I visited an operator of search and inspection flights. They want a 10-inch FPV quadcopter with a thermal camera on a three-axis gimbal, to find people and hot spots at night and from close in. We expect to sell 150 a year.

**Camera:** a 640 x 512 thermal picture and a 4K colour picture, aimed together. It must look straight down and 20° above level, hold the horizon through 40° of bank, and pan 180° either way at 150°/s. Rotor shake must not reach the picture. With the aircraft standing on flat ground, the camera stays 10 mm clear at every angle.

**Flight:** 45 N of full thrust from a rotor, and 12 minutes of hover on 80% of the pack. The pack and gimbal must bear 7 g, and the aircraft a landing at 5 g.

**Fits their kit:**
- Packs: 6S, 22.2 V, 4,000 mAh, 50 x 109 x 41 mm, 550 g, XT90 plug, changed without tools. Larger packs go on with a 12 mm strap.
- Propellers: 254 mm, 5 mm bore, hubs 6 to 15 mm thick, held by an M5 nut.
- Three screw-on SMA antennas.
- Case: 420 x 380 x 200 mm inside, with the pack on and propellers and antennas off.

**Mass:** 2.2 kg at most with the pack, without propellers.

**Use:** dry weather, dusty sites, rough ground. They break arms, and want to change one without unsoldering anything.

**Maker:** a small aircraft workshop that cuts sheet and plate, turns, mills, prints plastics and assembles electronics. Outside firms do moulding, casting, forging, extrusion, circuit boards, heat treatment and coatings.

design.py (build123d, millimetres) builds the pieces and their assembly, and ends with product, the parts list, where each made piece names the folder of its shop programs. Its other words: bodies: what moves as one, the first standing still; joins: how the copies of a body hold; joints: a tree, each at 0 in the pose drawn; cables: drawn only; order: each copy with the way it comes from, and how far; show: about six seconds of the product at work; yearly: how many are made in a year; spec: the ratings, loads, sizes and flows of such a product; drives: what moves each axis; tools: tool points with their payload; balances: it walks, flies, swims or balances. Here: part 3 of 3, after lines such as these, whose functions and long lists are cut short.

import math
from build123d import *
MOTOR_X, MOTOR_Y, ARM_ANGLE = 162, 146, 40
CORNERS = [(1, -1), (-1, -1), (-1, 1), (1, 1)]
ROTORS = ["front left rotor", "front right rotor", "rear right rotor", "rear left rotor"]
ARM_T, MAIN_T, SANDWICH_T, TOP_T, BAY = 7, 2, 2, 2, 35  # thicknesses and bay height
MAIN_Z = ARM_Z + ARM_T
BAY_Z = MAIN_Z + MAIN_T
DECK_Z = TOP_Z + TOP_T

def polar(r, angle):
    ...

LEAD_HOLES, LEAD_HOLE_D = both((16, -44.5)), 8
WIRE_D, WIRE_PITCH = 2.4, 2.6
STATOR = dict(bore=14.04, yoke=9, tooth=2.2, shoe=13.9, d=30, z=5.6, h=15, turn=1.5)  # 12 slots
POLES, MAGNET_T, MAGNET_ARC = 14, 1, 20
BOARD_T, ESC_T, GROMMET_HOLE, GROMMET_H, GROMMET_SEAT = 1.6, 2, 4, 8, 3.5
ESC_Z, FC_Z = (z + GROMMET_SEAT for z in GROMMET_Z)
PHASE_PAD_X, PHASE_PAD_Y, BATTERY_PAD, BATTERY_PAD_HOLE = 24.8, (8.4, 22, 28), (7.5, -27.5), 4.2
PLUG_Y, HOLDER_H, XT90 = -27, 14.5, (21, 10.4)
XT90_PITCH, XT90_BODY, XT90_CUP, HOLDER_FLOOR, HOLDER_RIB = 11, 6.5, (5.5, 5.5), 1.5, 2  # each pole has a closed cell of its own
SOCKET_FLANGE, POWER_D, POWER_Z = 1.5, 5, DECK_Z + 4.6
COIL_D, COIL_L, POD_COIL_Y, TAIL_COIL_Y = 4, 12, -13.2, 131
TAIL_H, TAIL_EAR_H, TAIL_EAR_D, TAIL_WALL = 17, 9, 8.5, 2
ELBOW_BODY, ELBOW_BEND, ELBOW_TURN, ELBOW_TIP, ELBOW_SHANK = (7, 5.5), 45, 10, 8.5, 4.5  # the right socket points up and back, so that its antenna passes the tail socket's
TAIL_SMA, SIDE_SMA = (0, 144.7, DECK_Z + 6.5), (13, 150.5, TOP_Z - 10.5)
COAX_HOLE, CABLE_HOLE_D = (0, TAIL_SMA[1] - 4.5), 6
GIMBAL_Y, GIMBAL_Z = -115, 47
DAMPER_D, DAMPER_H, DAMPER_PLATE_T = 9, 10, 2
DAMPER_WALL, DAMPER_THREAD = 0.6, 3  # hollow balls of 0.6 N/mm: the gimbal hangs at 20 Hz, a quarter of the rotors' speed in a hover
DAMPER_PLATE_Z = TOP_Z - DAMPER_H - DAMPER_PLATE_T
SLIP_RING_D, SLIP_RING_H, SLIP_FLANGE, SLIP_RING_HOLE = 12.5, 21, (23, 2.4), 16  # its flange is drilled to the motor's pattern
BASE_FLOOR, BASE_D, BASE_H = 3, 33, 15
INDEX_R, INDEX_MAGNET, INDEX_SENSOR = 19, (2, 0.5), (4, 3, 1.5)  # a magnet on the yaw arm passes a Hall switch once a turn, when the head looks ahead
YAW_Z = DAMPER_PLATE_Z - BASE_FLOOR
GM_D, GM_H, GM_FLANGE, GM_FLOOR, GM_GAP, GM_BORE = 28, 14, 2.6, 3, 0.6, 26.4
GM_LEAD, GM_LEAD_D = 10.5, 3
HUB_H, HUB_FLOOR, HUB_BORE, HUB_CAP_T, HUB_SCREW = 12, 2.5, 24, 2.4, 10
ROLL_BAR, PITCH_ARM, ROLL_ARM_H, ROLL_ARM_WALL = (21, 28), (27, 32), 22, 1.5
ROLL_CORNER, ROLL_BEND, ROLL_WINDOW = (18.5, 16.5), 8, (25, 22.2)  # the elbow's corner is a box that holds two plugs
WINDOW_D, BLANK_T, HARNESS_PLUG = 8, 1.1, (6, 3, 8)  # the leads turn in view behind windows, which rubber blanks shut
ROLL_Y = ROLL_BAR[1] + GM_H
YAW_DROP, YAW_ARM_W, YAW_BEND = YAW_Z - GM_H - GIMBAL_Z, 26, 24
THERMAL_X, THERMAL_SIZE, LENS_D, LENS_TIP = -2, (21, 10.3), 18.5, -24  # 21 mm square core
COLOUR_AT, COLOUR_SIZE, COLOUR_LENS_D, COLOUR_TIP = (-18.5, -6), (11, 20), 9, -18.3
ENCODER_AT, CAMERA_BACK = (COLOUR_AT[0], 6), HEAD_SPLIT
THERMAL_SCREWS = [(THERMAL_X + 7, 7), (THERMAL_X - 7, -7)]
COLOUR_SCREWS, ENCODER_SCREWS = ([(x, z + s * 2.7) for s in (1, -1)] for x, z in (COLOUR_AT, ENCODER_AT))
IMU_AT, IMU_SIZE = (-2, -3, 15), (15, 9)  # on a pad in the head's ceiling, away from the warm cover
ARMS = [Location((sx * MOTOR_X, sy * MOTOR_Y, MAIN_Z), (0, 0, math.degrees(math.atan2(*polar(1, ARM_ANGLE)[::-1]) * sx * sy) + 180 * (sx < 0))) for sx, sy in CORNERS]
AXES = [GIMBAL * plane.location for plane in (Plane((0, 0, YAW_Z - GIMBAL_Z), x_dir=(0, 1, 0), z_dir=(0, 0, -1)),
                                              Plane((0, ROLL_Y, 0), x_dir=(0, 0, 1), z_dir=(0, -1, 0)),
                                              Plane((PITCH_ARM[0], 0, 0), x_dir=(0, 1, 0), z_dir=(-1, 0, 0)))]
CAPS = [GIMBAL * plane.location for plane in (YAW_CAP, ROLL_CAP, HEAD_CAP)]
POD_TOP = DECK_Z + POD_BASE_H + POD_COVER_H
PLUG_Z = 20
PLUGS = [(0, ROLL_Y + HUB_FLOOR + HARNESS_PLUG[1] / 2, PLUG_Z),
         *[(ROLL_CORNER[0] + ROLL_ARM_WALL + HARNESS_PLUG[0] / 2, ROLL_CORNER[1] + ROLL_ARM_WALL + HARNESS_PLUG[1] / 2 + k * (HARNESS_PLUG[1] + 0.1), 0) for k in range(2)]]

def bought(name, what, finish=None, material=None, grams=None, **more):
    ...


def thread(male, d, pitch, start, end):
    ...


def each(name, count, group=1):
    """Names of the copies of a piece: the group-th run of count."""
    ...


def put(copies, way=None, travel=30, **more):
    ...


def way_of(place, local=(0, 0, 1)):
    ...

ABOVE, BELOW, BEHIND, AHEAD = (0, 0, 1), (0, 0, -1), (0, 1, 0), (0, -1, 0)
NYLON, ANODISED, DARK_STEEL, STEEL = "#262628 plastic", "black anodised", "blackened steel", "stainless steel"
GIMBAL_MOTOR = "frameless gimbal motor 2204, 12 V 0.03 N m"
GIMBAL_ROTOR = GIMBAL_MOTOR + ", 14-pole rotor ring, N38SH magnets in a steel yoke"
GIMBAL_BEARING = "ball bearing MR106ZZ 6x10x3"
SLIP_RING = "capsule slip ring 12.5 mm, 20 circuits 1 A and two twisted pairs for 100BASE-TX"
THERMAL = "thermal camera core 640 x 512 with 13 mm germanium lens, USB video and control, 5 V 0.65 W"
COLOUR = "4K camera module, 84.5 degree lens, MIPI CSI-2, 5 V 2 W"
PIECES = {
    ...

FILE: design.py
    **bought("Damper", "hollow silicone damping ball 9 x 10, 0.6 N/mm, M3 female ends", "black rubber", "silicone", 1.2,
             threads=[thread(False, 3, 0.5, (0, 0, 0), (0, 0, DAMPER_THREAD)), thread(False, 3, 0.5, (0, 0, DAMPER_H), (0, 0, DAMPER_H - DAMPER_THREAD))]),
    **bought("Slip ring body", SLIP_RING, "black plastic", "PC", 6),
    **bought("Slip ring rotor", SLIP_RING, "black plastic", "PC", 1),
    **bought("Slip ring coupling", "neoprene sleeve 4.8 x 7.4 x 4.6", "black rubber", "rubber CR", 0.15),
    **bought("Index sensor", "Hall switch with leads, 3.3 V, open drain, 7 mT", "black plastic", "PBT", 0.1),
    **bought("Harness plug", "keyed in-line crimp connector pair, 2 x 5 ways, 1 mm pitch, 1 A", "white plastic", "PA6", 0.2),
    **bought("Window blank", "rubber blanking plug for an 8 mm hole", "black rubber", "rubber", 0.07),
    **bought("Trim weight", "self-adhesive tungsten trim weight 12 x 4", STEEL, "tungsten", 8),
    **bought("Gimbal stator core", GIMBAL_MOTOR + ", wound stator", "#202422 paint", "electrical steel", 4),
    **bought("Gimbal winding", GIMBAL_MOTOR + ", wound stator", "copper", "copper", 3.5),
    **bought("Gimbal magnet ring", GIMBAL_ROTOR, "nickel", "neodymium", 2.3),
    **bought("Gimbal rotor yoke", GIMBAL_ROTOR, "zinc steel", "mild steel", 4.3),
    **bought("Gimbal bearing outer ring", GIMBAL_BEARING, STEEL, "bearing steel", 0.5),
    **bought("Gimbal bearing inner ring", GIMBAL_BEARING, STEEL, "bearing steel", 0.3),
    **bought("Lead bush", "neoprene sleeve 2.3 x 3 x 2.6", "black rubber", "rubber CR", 0.01),
    **bought("Gimbal shim", "shim washer 6 x 8 x 0.5", STEEL, "stainless steel", 0.05),
    **bought("Thermal camera", THERMAL, "#1a1a1d paint", "aluminium", 24, threads=[thread(False, 2, 0.4, (x, CAMERA_BACK, z), (x, CAMERA_BACK - 4.8, z)) for x, z in THERMAL_SCREWS]),
    **bought("Thermal lens", THERMAL, "#3c3546 paint", "germanium", 1),
    **bought("Colour camera", COLOUR, "#1a1a1d paint", "aluminium", 9, threads=[thread(False, 2, 0.4, (x, CAMERA_BACK, z), (x, CAMERA_BACK - 4.8, z)) for x, z in COLOUR_SCREWS]),
    **bought("Colour lens", COLOUR, "#b9bcc0 plastic", "glass", 0.2),
    **bought("Video encoder", "H.265 video encoder module, MIPI and USB inputs, 100BASE-TX output, 5 V 1 W", "#1a1a1d paint", "aluminium", 5,
             threads=[thread(False, 2, 0.4, (x, CAMERA_BACK, z), (x, CAMERA_BACK - 4.8, z)) for x, z in ENCODER_SCREWS]),
}


def rotor_copies(k):
    return [*[f"{name}-{k}" for name in ("Motor shaft", "Rotor cover", "Flux ring", "Shaft washer", "Shaft screw", "Propeller nut")], *each("Magnet", POLES, k), *each("Bearing inner ring", 2, k)]


def gimbal_stator(k):
    return [*[f"{name}-{k}" for name in ("Gimbal motor base", "Lead bush", "Hall board", "Gimbal stator core", "Gimbal winding")], *each("Gimbal bearing outer ring", 2, k)]


def gimbal_rotor(k):
    return [*[f"{name}-{k}" for name in ("Gimbal shaft", "Gimbal shim", "Gimbal magnet ring", "Gimbal rotor yoke", "Gimbal motor cup")], *each("Gimbal bearing inner ring", 2, k), *each("Cup screw", 4, k)]


def bearing(name, k, upper, way):
    """The lower bearing goes in from behind the base, the upper one from the column's end; the shaft is pressed through one before the other follows."""
    return put([f"{name} {race} ring-{2 * k - 1 + upper}" for race in ("outer", "inner")], [v if upper else -v for v in way], 12)


def motor_steps(k):
    """The magnets go into the notches of the cover; each finished rotor is balanced to G6.3 with epoxy putty."""
    rotor = {"group": f"rotor {k}", "steps": [put(f"Rotor cover-{k}"), put(f"Motor shaft-{k}", BELOW), put(f"Flux ring-{k}", BELOW, 10), put(each("Magnet", POLES, k), BELOW, 20)]}
    return {"group": f"motor {k}", "steps": [put(f"Motor base-{k}"), bearing("Bearing", k, 1, ABOVE), put([f"Stator core-{k}", f"Stator winding-{k}"], ABOVE, 20),
                                            rotor, put(f"@rotor {k}", ABOVE), bearing("Bearing", k, 0, ABOVE),
                                            put(f"Shaft washer-{k}", BELOW, 6), put(f"Shaft screw-{k}", BELOW, 10), put(f"Propeller nut-{k}", ABOVE, 10)]}


def gimbal_motor_steps(k):
    out = way_of(AXES[k - 1])
    cup = {"group": f"cup {k}", "steps": [put(f"Gimbal motor cup-{k}"), put([f"Gimbal rotor yoke-{k}", f"Gimbal magnet ring-{k}"], [-v for v in out], 10)]}
    return {"group": f"gimbal motor {k}", "steps": [put(f"Gimbal motor base-{k}"), bearing("Gimbal bearing", k, 0, out), put(f"Lead bush-{k}", out, 10), put(f"Hall board-{k}", out, 10),
                                                   put([f"Gimbal stator core-{k}", f"Gimbal winding-{k}"], out, 8), put(f"Gimbal shaft-{k}", [-v for v in out], 17),
                                                   bearing("Gimbal bearing", k, 1, out), put(f"Gimbal shim-{k}", out, 6), cup, put(f"@cup {k}", out, 14)]}


def cap_steps(k):
    return [put(f"Hub cap-{k}", way_of(CAPS[k - 1]), 6), put(each("Hub screw", 2, k), way_of(CAPS[k - 1]), 8)]


def plug_steps(k):
    x, y, _ = PLUGS[k - 1]
    return put(f"Harness plug-{k}", path=[[0, 0, -PLUG_Z], [0, 20, 0]] if k == 1 else [[round(ROLL_WINDOW[0] - x, 2), round(max(ROLL_WINDOW[1] - y, 0), 2), 0], [0, 0, 18]])


# Leads go through the hollow shafts with their crimped contacts bare, and are then latched into their plugs; caps and blanks go on last
HEAD_STEPS = [
    gimbal_motor_steps(3), put("@gimbal motor 3"), put("Head shell-1", (-1, 0, 0), 18), put(each("Cup screw", 4, 3), (-1, 0, 0), 50), put("Inertial board-1", path=[[0, 0, -7], [0, 25, 0]]),
    {"group": "cameras", "steps": [put("Head cover-1"), put(["Thermal camera-1", "Thermal lens-1"], AHEAD, 8), put(["Colour camera-1", "Colour lens-1"], AHEAD, 8),
                                   put("Video encoder-1", AHEAD, 8), put(each("Camera screw", 6), BEHIND, 12)]},
    put("@cameras", BEHIND, 45), put(each("Head screw", 4), BEHIND, 12),
    {"group": "head cap", "steps": [put("Hub cap-3"), put("Trim weight-1", (1, 0, 0), 6)]}, put("@head cap", (-1, 0, 0), 10), cap_steps(3)[1]]
GIMBAL_STEPS = [
    put("Yaw arm-1"), put("Index magnet-1", ABOVE, 4), gimbal_motor_steps(1), put("@gimbal motor 1", ABOVE, 10), put(each("Cup screw", 4, 1), BELOW, 18),
    {"group": "gimbal base", "steps": [put("Gimbal base-1"), put("Index sensor-1", BELOW, 4)]}, put("@gimbal base", ABOVE, 16), put("Damper plate-1", ABOVE, 10), put("Lead bush-4", ABOVE, 5),
    put("Slip ring coupling-1", ABOVE, 8), put(["Slip ring body-1", "Slip ring rotor-1"], ABOVE, 14), put(each("Yaw screw", 4), ABOVE, 30),
    {"group": "roll link", "steps": [put("Roll arm-1"), gimbal_motor_steps(2), put("@gimbal motor 2", BEHIND, 10), put(each("Cup screw", 4, 2), AHEAD, 12)]},
    put("@roll link", BELOW, 40), put(each("Flange screw", 4, 1), BEHIND, 18), plug_steps(1),
    {"group": "head", "steps": HEAD_STEPS}, put("@head", AHEAD, 45), put(each("Flange screw", 4, 2), (1, 0, 0), 10), plug_steps(2), plug_steps(3),
    put("Window blank-1", (1, 0, 0), 4), put("Window blank-2", ABOVE, 4), *cap_steps(1), *cap_steps(2),
    put(each("Damper", 6), ABOVE, 10), put(each("Damper screw", 6, 2), BELOW, 8)]
DECK_STEPS = [
    put("Top plate-1"), put(each("Press nut", 16)[14:], BELOW, 5), put(each("Spacer", 4), ABOVE, 10), put(each("Deck bush", 3), ABOVE, 5), put(each("Power grommet", 2), ABOVE, 6),
    put("Pod base-1", ABOVE, 10), put("GNSS receiver-1", ABOVE, 10),
    {"group": "pod cover", "steps": [put("Pod cover-1"), put(each("Pod insert", 2), BELOW, 6), put("Pod window-1", ABOVE, 5), put("Coil antenna-2", ABOVE, 6)]},
    put("@pod cover", ABOVE, 12), put(each("Pod screw", 2), BELOW, 24),
    put("Gimbal controller-1", BELOW, 8), put(each("Board screw", 4), BELOW, 8), put("Service cover-1", ABOVE, 6), put(each("Light pipe", 2), ABOVE, 10), put(each("Cover screw", 4), ABOVE, 8),
    {"group": "gimbal", "steps": GIMBAL_STEPS}, put("@gimbal", BELOW, 20), put(each("Damper screw", 6, 1), ABOVE, 8)]
ORDER = [
    put("Main plate-1"), put(each("Press nut", 14), ABOVE, 5), put(each("Standoff", 6), ABOVE, 10),
    {"group": "nose brace", "steps": [put("Nose brace-1"), put(each("Brace insert", 2), BELOW, 8), put(each("Brace insert", 2, 2), ABOVE, 8)]}, put("@nose brace", ABOVE, 10),
    put(each("Frame screw", 8), BELOW, 10),
    put(each("Arm", 4), BELOW, 10), put("Sandwich plate-1", BELOW, 10), put(each("Arm screw", 10), BELOW, 18), put(each("Stack screw", 4), BELOW, 38),
    *[step for k in range(1, 5) for step in (motor_steps(k), put(f"@motor {k}", ABOVE, 10), put(each("Motor screw", 4, k), BELOW, 14))],
    put(each("Lead sleeve", 4), ABOVE, 6), put("Capacitor saddle-1", ABOVE, 6),
    {"group": "speed controller", "steps": [put("Speed controller-1"), put(each("Grommet", 4, 1), BELOW, 8), put("Capacitor-1", ABOVE, 10)]}, put("@speed controller", ABOVE, 36),
    {"group": "flight controller", "steps": [put("Flight controller-1"), put(each("Grommet", 4, 2), BELOW, 8)]}, put("@flight controller", ABOVE, 28), put(each("Stack nut", 4), ABOVE, 8),
    put("Video transmitter-1", ABOVE, 36), put(each("Unit screw", 4), BELOW, 8), put("Receiver-1", ABOVE, 36),
    put(each("Arm wrap", 4), in_place="wound"),
    *[step for k in range(1, 5) for step in ({"group": f"leg {k}", "steps": [put(f"Leg-{k}"), put(each("Leg insert", 4, k), ABOVE, 6), put(each("Leg pad", 2, k), ABOVE, 10)]},
                                             put(f"@leg {k}", BELOW, 10), put(f"Leg cap-{k}", ABOVE, 10), put(each("Cap screw", 4, k), ABOVE, 12))],
    {"group": "antenna mount", "steps": [put("Antenna mount-1"), put("SMA socket-2", AHEAD, 26), put("SMA nut-2", BEHIND, 14),
                                         put("SMA elbow-1", BEHIND, 8), put("SMA nut-3", AHEAD, 20)]},
    put("@antenna mount", ABOVE, 37), put("Mount screw-1", BELOW, 8),
    {"group": "deck", "steps": DECK_STEPS}, put("@deck", path=[[0, 0, 2.5], [0, -40, 0], [0, 0, 110]]), put(each("Frame screw", 14)[8:], ABOVE, 10),
    # The battery leads come up through the grommets as the deck goes on, pass the holder's channels, and are soldered to the socket before it is screwed down
    {"group": "battery socket", "steps": [put("Plug holder-1"), put("Battery socket-1", ABOVE, 14), put(each("Holder screw", 2), ABOVE, 8)]},
    put("@battery socket", ABOVE, 10), put(each("Deck screw", 2), ABOVE, 20),
    {"group": "tail", "steps": [put("Tail housing-1"), put("SMA socket-1", path=[[0, -2.4, 0], [0, 0, -16]]), put("SMA nut-1", BEHIND, 14), put("Coil antenna-1", ABOVE, 6)]},
    put("@tail", ABOVE, 10), put(each("Tail screw", 2), ABOVE, 22),
    put(["Deck strip-1", "Pack strip-1"], ABOVE, 10), put(["Battery-1", "Battery lead-1"], ABOVE, 60)]

LOCKED = [
    *zip(each("Arm screw", 10), each("Press nut", 10)), *zip(each("Deck screw", 2), each("Press nut", 2, 8)),
    *zip(each("Frame screw", 14), each("Brace insert", 2) + each("Standoff", 6) + each("Brace insert", 2, 2) + each("Standoff", 4)), *zip(each("Tail screw", 2), each("Standoff", 2, 3)),
    *zip(each("Shaft screw", 4), each("Motor shaft", 4)), *zip(each("Board screw", 4), each("Spacer", 4)), *zip(each("Damper screw", 12), each("Damper", 6) * 2),
    *zip(each("Cap screw", 16), each("Leg insert", 16)),
    *[(copy, f"Motor base-{k}") for k in range(1, 5) for copy in each("Motor screw", 4, k)],
    *[(copy, f"Gimbal motor cup-{k}") for k in range(1, 4) for copy in each("Cup screw", 4, k)],
    *[(copy, f"Gimbal motor base-{k}") for k, copies in enumerate((each("Yaw screw", 4), each("Flange screw", 4, 1), each("Flange screw", 4, 2)), 1) for copy in copies]]
JOINS = [
    *[[*pair, "glue"] for pair in LOCKED],
    *[[copy, "Main plate-1", "press"] for copy in each("Press nut", 14)],
    *[[copy, "Top plate-1", "press"] for copy in each("Press nut", 2, 8) + each("Spacer", 4) + each("Power grommet", 2)],
    *[[copy, "Nose brace-1", "press"] for copy in each("Brace insert", 4)],
    *[join for k in range(1, 5) for join in (
        [f"Arm wrap-{k}", f"Arm-{k}", "glue"],
        [f"Lead sleeve-{k}", f"Arm-{k}", "glue"],  # shrunk on the phase wires, which the leg cap holds to the arm
        [f"Stator core-{k}", f"Motor base-{k}", "glue"], [f"Motor shaft-{k}", f"Rotor cover-{k}", "press"], [f"Flux ring-{k}", f"Rotor cover-{k}", "glue"],
        *[[copy, f"Leg-{k}", "press"] for copy in each("Leg insert", 4, k)], *[[copy, f"Leg-{k}", "glue"] for copy in each("Leg pad", 2, k)],
        *[[copy, f"Flux ring-{k}", "glue"] for copy in each("Magnet", POLES, k)],
        *[[copy, f"Motor base-{k}", "press"] for copy in each("Bearing outer ring", 2, k)],  # a transition fit with retaining compound
        *[[copy, f"Motor shaft-{k}", "press"] for copy in each("Bearing inner ring", 2, k)])],  # a push fit: the rotor pulls out once its end screw is off
    *[join for k in range(1, 4) for join in (
        [f"Gimbal stator core-{k}", f"Gimbal motor base-{k}", "glue"], [f"Hall board-{k}", f"Gimbal motor base-{k}", "glue"], [f"Lead bush-{k}", f"Gimbal motor base-{k}", "glue"],
        [f"Gimbal rotor yoke-{k}", f"Gimbal motor cup-{k}", "glue"],
        [f"Gimbal shaft-{k}", f"Gimbal motor cup-{k}", "glue"],  # retaining compound, cured under the bearings' preload
        *[[copy, f"Gimbal motor base-{k}", "press"] for copy in each("Gimbal bearing outer ring", 2, k)],  # a transition fit with retaining compound
        *[[copy, f"Gimbal shaft-{k}", "press"] for copy in each("Gimbal bearing inner ring", 2, k)])],  # a push fit between the shaft's head and the shim
    *[[copy, "Pod cover-1", "press"] for copy in each("Pod insert", 2)],
    ["Capacitor-1", "Speed controller-1", "solder"], ["Capacitor saddle-1", "Main plate-1", "glue"], ["Capacitor saddle-1", "Capacitor-1", "glue"],
    ["Receiver-1", "Main plate-1", "glue"], ["GNSS receiver-1", "Pod base-1", "glue"],  # insulating double-sided tape
    ["Pod window-1", "Pod cover-1", "glue"], ["Coil antenna-1", "Tail housing-1", "glue"], ["Coil antenna-2", "Pod cover-1", "glue"],
    *[[copy, "Service cover-1", "glue"] for copy in each("Light pipe", 2)],
    *[[copy, "Top plate-1", "glue"] for copy in each("Deck bush", 3)], ["Lead bush-4", "Damper plate-1", "glue"],
    ["Deck strip-1", "Top plate-1", "glue"], ["Pack strip-1", "Battery-1", "glue"],
    ["Battery lead-1", "Battery-1", "glue"],  # both cores are soldered to the cells' tabs and taped down
    ["Slip ring coupling-1", "Gimbal shaft-1", "glue"], ["Slip ring rotor-1", "Slip ring coupling-1", "press"],
    ["Index magnet-1", "Yaw arm-1", "glue"], ["Index sensor-1", "Gimbal base-1", "glue"], ["Inertial board-1", "Head shell-1", "glue"], ["Trim weight-1", "Hub cap-3", "glue"],
    *[[copy, arm, "glue"] for copy, arm in zip(each("Harness plug", 3), ("Yaw arm-1", "Roll arm-1", "Roll arm-1"))],  # one half is taped down
    *[[copy, "Roll arm-1", "press"] for copy in each("Window blank", 2)],
    ["Thermal lens-1", "Thermal camera-1", "glue"], ["Colour lens-1", "Colour camera-1", "glue"]]  # each lens is set in its barrel by the camera's maker


def cable(d, finish, *runs):
    """Runs are (body, points); the cable passes each point on a fair curve."""
    spots = [(body, Vector(p)) for body, points in runs for p in points]
    ways = [(b[1] - a[1]) for a, b in zip(spots, spots[1:])]
    fair = [ways[0], *[a / a.length ** 2 + b / b.length ** 2 for a, b in zip(ways, ways[1:])], ways[-1]]
    return {"d": d, "finish": finish, "through": [[body, [round(v, 2) for v in p], [round(v, 3) for v in way.normalized()]] for (body, p), way in zip(spots, fair)]}


def phase_wire(k, n):
    """From the winding along the arm, under leg cap and tape, round the arm bolt to its pad."""
    (sx, sy), r = CORNERS[k], WIRE_D / 2 + 0.1
    across = (1 - n) * WIRE_PITCH * sx * sy
    on_top = [(ARMS[k] * Pos(u, across, z)).position for u, z in ((-11.5, 2.9), (-15, 2), (-19, 1.7), (-27, 1.7), (-34, r), (-40, r), (-134, r), (-140, r), (-146, r + 0.4), (-158, r + MAIN_T))]
    inside = [[(36.8, 41, 2.6), (35.8, 34, 4), (30.5, 29, 7.4)], [(39.2, 39, 2.2), (38, 31, 3.2), (31.5, 24, 7.3)], [(41.4, 37, 1.8), (39.6, 28, 2.8), (33, 20, 6.2), (28.5, 13.5, 7.8)]][n]
    pad = (PHASE_PAD_X, PHASE_PAD_Y[2 - n], ESC_Z + ESC_T + r - BAY_Z)
    return cable(WIRE_D, "black rubber", ("frame", [*on_top, *[(sx * x, sy * y, BAY_Z + z) for x, y, z in (*inside, pad)]]))


def power_lead(side):
    """Fine-stranded silicone wire, from the socket out of the holder's corner, and down through its grommet."""
    z = POWER_Z - BAY_Z
    way = [(XT90_PITCH / 2 + 1, PLUG_Y, z), (12.5, PLUG_Y, z), (16.4, -28.1, z), (19.1, -31.4, z), (20.1, -35.5, z + 0.3), (19.2, -39.8, z + 0.9), (17, -43.3, z - 1),
           (*LEAD_HOLES[0], BAY + 1), (15.6, -43.4, 29.5), (13.5, -38, 23), (9, -30, 16), (*BATTERY_PAD, 10), (*BATTERY_PAD, ESC_Z + ESC_T - BAY_Z)]
    return cable(POWER_D, "#5c1014 rubber", in_bay(*[(side * x, y, height) for x, y, height in way]))


def in_bay(*points):
    """Heights from the main plate's top."""
    return "frame", [(x, y, BAY_Z + z) for x, y, z in points]


def in_gimbal(body, *points):
    return body, [(x, GIMBAL_Y + y, GIMBAL_Z + z) for x, y, z in points]


def down_the_yaw_arm(lane):
    """From the slip ring through the yaw shaft and the arm's elbow; six leads lie side by side."""
    (x, y), middle = polar(GIMBAL_LEAD_D, 90 - 60 * lane), YAW_DROP - HUB_H / 2
    bend = [(lane, ROLL_Y + HUB_H - YAW_BEND + u, YAW_DROP - YAW_BEND + v) for u, v in (polar(YAW_BEND - HUB_H / 2, angle) for angle in (90, 55, 20))]
    return [(x, y, YAW_DROP + GM_H + 3), (x, y, YAW_DROP + 2), (x, y + 0.1, YAW_DROP - 1), (lane / 2, y / 2 + 2, middle + 1.6), (0.8 * lane, 6, middle), (lane, 13, middle), *bend]


def plug_end(k, x, end, out=0):
    """Where a lead meets the upper or lower end of a harness plug, or a point beyond it."""
    px, py, pz = PLUGS[k]
    return px + x, py, pz + end * (HARNESS_PLUG[2] / 2 + out)


def into_motor(body, axis, side):
    """Through the bush in a motor's flange: one lead to the Hall board's pads, the other to the winding."""
    ending = [(10.5, 1.3, 3.4), (10, 3.8, 4), (7.8, 7, 3.9), (4.6, 9.3, 3.9), (1.5, 9.9, 3.9)] if side > 0 else [(10.3, -0.5, 3.7), (9.6, -0.5, 5)]
    return body, [(AXES[axis] * Pos(*point)).position for point in ((GM_LEAD, side / 2, 1.8), *ending)]


def to_the_yaw_motor(side):
    x = side / 2
    way = [(x, -88.5, 30.5), (x + 1.5, -98, 31.5), (x + 0.4, -103, 29.6), (x, GIMBAL_Y + GM_LEAD, 25), (x, GIMBAL_Y + GM_LEAD, YAW_Z - BAY_Z)]
    return [[in_bay(*way), into_motor("frame", 0, side)]]


def to_the_roll_motor(side):
    x = side / 2
    return [[in_gimbal("yaw link", *down_the_yaw_arm(2.5 * side), plug_end(0, 4 * x, 1, 2), plug_end(0, 4 * x, 1))],
            [in_gimbal("yaw link", plug_end(0, 2 * x, -1), plug_end(0, 2 * x, -1, 2), (x, ROLL_Y + 2.7, GM_LEAD + 0.6), (x, ROLL_Y, GM_LEAD)), into_motor("yaw link", 1, -side)]]


def round_the_roll_arm(lane, k):
    """Through the roll shaft and along the roll arm's back to a plug in its corner."""
    x, z, middle = math.copysign(0.5, lane), 1 - abs(lane), sum(ROLL_BAR) / 2
    shaft = [(lane, ROLL_Y + 7.5, PLUG_Z), (lane, ROLL_Y + 7.5, 7), (x, ROLL_Y + 4.5, z + 1.2), (x, ROLL_Y, z), (x, ROLL_Y - 3, z)]
    channel = [(x, ROLL_BAR[1] + 3, z), (x, ROLL_BAR[1], z), (x + 1.1, middle + 0.9, lane / 2), (3.8, middle, lane), (11, middle, lane), (17, middle, lane + 4), (21, middle - 1, lane / 2 + 7.6)]
    return [in_gimbal("yaw link", *down_the_yaw_arm(lane), *shaft), in_gimbal("roll link", *channel, plug_end(k, 2 * x, 1, 2.6), plug_end(k, 2 * x, 1))]


def toward_the_pitch_hub(k, side, *ending):
    """From a plug's lower end into the roll arm's side channel."""
    x = sum(PITCH_ARM) / 2 + k - 1.5
    return in_gimbal("roll link", plug_end(k, side, -1), plug_end(k, side + 0.5, -1, 2.5), (x - 2, 20.2 + k / 2, side / 2 - 6.6), (x - 0.3, 19.7, side / 2 - 2.6), (x, 16.5, side / 2),
                     *[(u, v, side / 2) for u, v in ending])


def to_the_pitch_motor(side):
    return [round_the_roll_arm(side / 2, 1), [toward_the_pitch_hub(1, side, (28.7, 12), (27, GM_LEAD + 0.2)), into_motor("roll link", 2, -side)]]


def motor_leads(way, sensor_side):
    """A gimbal motor's sensor lead, and its three phase wires beside it; a plug parts each in two, except the yaw motor's."""
    phases = [[(body, [Vector(p) + Vector(k, k, k) / 4 for p in points]) for body, points in runs] for runs in way(-sensor_side) for k in (-1, 0, 1)]
    return [*[cable(GIMBAL_LEAD_D, SIGNAL, *runs) for runs in way(sensor_side)], *[cable(0.4, "black rubber", *runs) for runs in phases]]


def to_the_head(side):
    """One lead takes 5 V and both Ethernet pairs to the encoder; the other plugs into the inertial board."""
    z, socket = side / 2, (IMU_AT[0] + IMU_SIZE[0] / 2, IMU_AT[1], IMU_AT[2] - 2.3)
    ending = [(8.2, -3, 7), (8.4, -3, 10.5), (7.4, -3, 12.3), socket] if side > 0 else [(6.4, -3.5, 4.5), (1, -4, 8.6), (-7, -4.6, 8), (ENCODER_AT[0] + COLOUR_SIZE[0] / 2, -5, 7)]
    return [round_the_roll_arm(1.5 * side, 2),
            [toward_the_pitch_hub(2, side, (30.2, 8), (30.2, 3.6), (29.1, 1), (26.6, 0), (23, 0)), in_gimbal("head", (15, 0, z), (11.5, -0.6, z), (8.9, -1.9, z + 1.2), *ending)]]


GIMBAL_LEAD_D = 0.9  # all run inside the arms
PLUG_LEVEL, SIGNAL, COAX, FLAT = FC_Z + BOARD_T + 1.5 - BAY_Z, "#c8c8c4 rubber", "black rubber", "#b8741c plastic"

# Supply rails
#   22.2 V battery, 90 A continuous and 180 A for 5 s, to which the flight controller holds the four bridges together: XT90, two 10 AWG leads, capacitor, suppressor
#     a hover takes 14 A; all four rotors at their rated 0.45 N m take 42 A a bridge for 0.63 of the time, 106 A, which empties the pack in two minutes
#     each bridge bears its motor's peak of 85 A; the pack's limit lets two rotors peak at once
#     the pack has no protection circuit or main fuse, as is usual on such aircraft: the flight controller reads its volts and current, and lands at 3.3 V a cell
#   22.2 V, 2 A behind a 3 A fuse: speed controller to flight controller, on two pairs of the ten-wire lead
#   12 V, 4 A, flight controller's converter: video transmitter 0.75 A, gimbal controller 2 A at most on two pairs
#   5 V, 0.3 A, flight controller's converter: its own 3.3 V logic, receiver, GNSS receiver
#   5 V, 0.8 A and 3.3 V, gimbal controller's converters: video encoder and cameras; Hall boards, index sensor, inertial board
# Drivers and inputs
#   rotors: one bridge each on the speed controller, three 16 AWG wires along the arm; back-EMF gives the angle
#   yaw motor, its Hall board and the index sensor: gimbal controller; at power-up the yaw turns until the index marks ahead
#   roll and pitch motors, their Hall boards, inertial board: gimbal controller, slip ring, hollow shafts, harness plugs
#   cameras: a flat lead each to the video encoder, which feeds and controls them, and streams either or both
#   video and camera commands: two twisted pairs of 100BASE-TX from the encoder through the slip ring to the video transmitter; antennas: coaxial leads
#   stop: the receiver's disarm channel stops the bridges; the XT90 isolates the aircraft
CABLES = [
    *[phase_wire(k, n) for k in range(4) for n in range(3)],
    *[power_lead(side) for side in (1, -1)],
    cable(1, SIGNAL, in_bay((0, 31, 8.2), (0, 35, 8.2), (0, 37.8, 9.4), (0, 39, 12.2), (0, 37.8, 15), (0, 34, 16), (0, 26, 12.8), (0, 18, 11.5))),
    cable(1.6, SIGNAL, in_bay((4.5, 18, PLUG_LEVEL), (4.5, 30, PLUG_LEVEL + 2), (5, 52, 10), (5, 65.5, 6))),
    cable(1.6, SIGNAL, in_bay((-4.5, 18, PLUG_LEVEL), (-6, 50, 20), (-6, 96, 18), (-5, 106, 8), (-5, 113, 3))),
    cable(1.6, SIGNAL, in_bay((5, -18, PLUG_LEVEL), (4, -34, 21), (0, -46, 26), (0, -51.5, 26.3))),
    cable(1.6, SIGNAL, in_bay((-5, -18, PLUG_LEVEL), (-6, -50, 20), (-6, -82, 22), (-4, -92, 27.3), (-0.8, -99, 32), (-0.6, -100.3, 38), (0, -99.4, 50), (0, -101.5, 55))),
    # the leads to the slip ring and the index sensor lie in slack bows, so that the gimbal hangs on its dampers alone
    cable(2, SIGNAL, in_bay((0, -88.5, 26.3), (1.5, -90.8, 26.5), (4.5, -95.4, 27), (7.3, -97.7, 27.3), (12.4, -101.5, 28.3), (14.5, -106.7, 29.5), (12, -112.5, 30.9), (9.2, -114.2, 31.3),
                            (SLIP_RING_D / 2, GIMBAL_Y, 31.5))),
    *motor_leads(to_the_yaw_motor, 1),
    cable(GIMBAL_LEAD_D, SIGNAL, in_bay((2.5, -88.5, 30.5), (4.9, -89.9, 27.7), (6.5, -89.6, 25.8), (7.2, -89.4, 20.4), (4.3, -91, 17.9), (2.1, -92.9, 17.3), (0, GIMBAL_Y + INDEX_R, 13.6),
                                        (0, GIMBAL_Y + INDEX_R, DAMPER_PLATE_Z - BASE_H + INDEX_SENSOR[2] - BAY_Z))),
    cable(1.6, "#2858a8 rubber", in_bay((-3, -109.4, 31.5), (-6, -100, 29.5), (-11, -91.5, 26.4), (-13.5, -84, 22.5), (-10, -50, 23), (0, 0, 26), (10, 50, 16), (10, 65.5, 6))),
    *motor_leads(to_the_roll_motor, -1),
    *motor_leads(to_the_pitch_motor, -1),
    *[cable(GIMBAL_LEAD_D, finish, *runs) for side, finish in ((1, SIGNAL), (-1, "#2858a8 rubber")) for runs in to_the_head(side)],
    cable(0.3, FLAT, in_gimbal("head", (-8, 0.2, 9), (-8.4, -1.6, 9.2), (-10, -2.5, 9.4), (-13, -2.5, 9.4))),
    cable(0.3, FLAT, in_gimbal("head", (-13, -4, -4), (-11, -4, -3), (-10.3, -4, -0.5), (-11, -4, 2), (-13, -4, 3))),
    cable(1.4, COAX, in_bay((0, 98.5, 8), (0, 112, 11), (0, 132, 22), (0, 139.2, 30.5), (*COAX_HOLE, TAIL_SMA[2] - 6 - BAY_Z))),
    *[cable(1.1, COAX, in_bay(*[(x, y, SIDE_SMA[2] - BAY_Z) for x, y in start], (side * 3, 139, 23), (side * 4, 131, 16), (side * 5, 128, 5)))
      for side, start in ((1, [(7, 146), (3.6, 144.4)]), (-1, [(-SIDE_SMA[0], SIDE_SMA[1] + TAIL_WALL - ELBOW_SHANK), (-11.6, 145.8), (-7.5, 144.4)]))],
    cable(1.1, COAX, in_bay((2, 126, 5), (2, 128, 20), (0, TAIL_COIL_Y, 34), (0, TAIL_COIL_Y, DECK_Z + TAIL_H - COIL_D - BAY_Z))),
    cable(1.1, COAX, in_bay((2, 117, 5), (4, 112, 16), (7, 95, 26), (7, 0, 28), (9, -48, 22.5), (9, -82, 22), (7, -92, 27.2), (1.6, -99.2, 32), (1, -100.5, 38), (0.5, -102.5, 45.5), (0, -108, 48),
                                (0, -117, 47.8), (0, -121.6, 49.2), (0, -123.2, 53), (0, -123.2, POD_TOP - COIL_D + 0.5 - BAY_Z)))]

SPIN = [-1, 1, -1, 1]
product = {
    "name": "10-inch FPV quadcopter with thermal camera",
    "yearly": 150,
    "pieces": PIECES,
    "bodies": {
        "frame": ["Main plate-1"],
        **{name: rotor_copies(k) for k, name in enumerate(ROTORS, 1)},
        "yaw link": [*gimbal_rotor(1), *gimbal_stator(2), "Slip ring rotor-1", "Slip ring coupling-1", "Yaw arm-1", "Index magnet-1", "Harness plug-1",
                     *each("Hub cap", 2), *each("Hub screw", 4), *each("Flange screw", 4, 1)],
        "roll link": [*gimbal_rotor(2), *gimbal_stator(3), "Roll arm-1", "Harness plug-2", "Harness plug-3", *each("Window blank", 2), *each("Flange screw", 4, 2)],
        "head": [*gimbal_rotor(3), "Head shell-1", "Head cover-1", "Hub cap-3", *each("Hub screw", 2, 3), *each("Head screw", 4), *each("Camera screw", 6),
                 "Thermal camera-1", "Thermal lens-1", "Colour camera-1", "Colour lens-1", "Video encoder-1", "Inertial board-1", "Trim weight-1"]},
    "joins": JOINS,
    "joints": [
        *[{"name": name, "type": "hinge", "on": "frame", "moves": name, "at": [sx * MOTOR_X, sy * MOTOR_Y, MAIN_Z + STATOR["z"]], "axis": [0, 0, 1]} for name, (sx, sy) in zip(ROTORS, CORNERS)],
        {"name": "yaw", "type": "hinge", "on": "frame", "moves": "yaw link", "at": [0, GIMBAL_Y, YAW_Z - GM_H / 2], "axis": [0, 0, 1], "range": [-270, 270]},
        {"name": "roll", "type": "hinge", "on": "yaw link", "moves": "roll link", "at": [0, GIMBAL_Y + ROLL_Y - GM_H / 2, GIMBAL_Z], "axis": [0, -1, 0], "range": [-45, 45]},
        {"name": "pitch", "type": "hinge", "on": "roll link", "moves": "head", "at": [PITCH_ARM[0] - GM_H / 2, GIMBAL_Y, GIMBAL_Z], "axis": [-1, 0, 0], "range": [-90, 60]}],
    "drives": [
        *[{"joint": name, "by": [f"Stator core-{k}", f"Flux ring-{k}"], "rated": 0.45, "peak": 0.9, "speed": 87000, "brake": False} for k, name in enumerate(ROTORS, 1)],
        *[{"joint": name, "by": [f"Gimbal stator core-{k}", f"Gimbal magnet ring-{k}"], "rated": 0.02, "peak": 0.03, "speed": 180, "brake": False} for k, name in enumerate(("yaw", "roll", "pitch"), 1)]],
    "tools": [{"on": "Thermal camera-1", "at": [THERMAL_X, GIMBAL_Y + LENS_TIP, GIMBAL_Z], "payload_kg": 0}],
    "balances": True,
    "cables": CABLES,
    "order": ORDER,
    "show": [{"move": {**{name: way * turns * 360 for name, way in zip(ROTORS, SPIN)}, **gimbal}, "seconds": 1.3, "steady": True} for turns, gimbal in (
        (2, {"pitch": 25}), (6, {"yaw": 120, "pitch": -45}), (10, {"yaw": -150, "pitch": -90}), (14, {"yaw": -40, "roll": 45, "pitch": -20}), (18, {"yaw": 20, "roll": -45}), (20, {"yaw": 0, "roll": 0, "pitch": 0}))],
    "spec": {"grams": 1990, "volts": 22.2,
             "loads": [{"on": "Motor shaft-1", "newtons": 45, "way": [0, 0, 1]},  # full thrust
                       {"on": "Battery-1", "newtons": 40, "way": [0, 0, -1]}, {"on": "Head shell-1", "newtons": 10, "way": [0, 0, -1]},  # pack and gimbal at 7 g
                       {"on": "Battery-1", "newtons": 40, "way": [1, 0, 0]}, {"on": "Battery-1", "newtons": 40, "way": [0, 0, 1]},
                       {"on": "Main plate-1", "newtons": 98, "way": [0, 0, -1]}]},  # a landing at 5 g
}
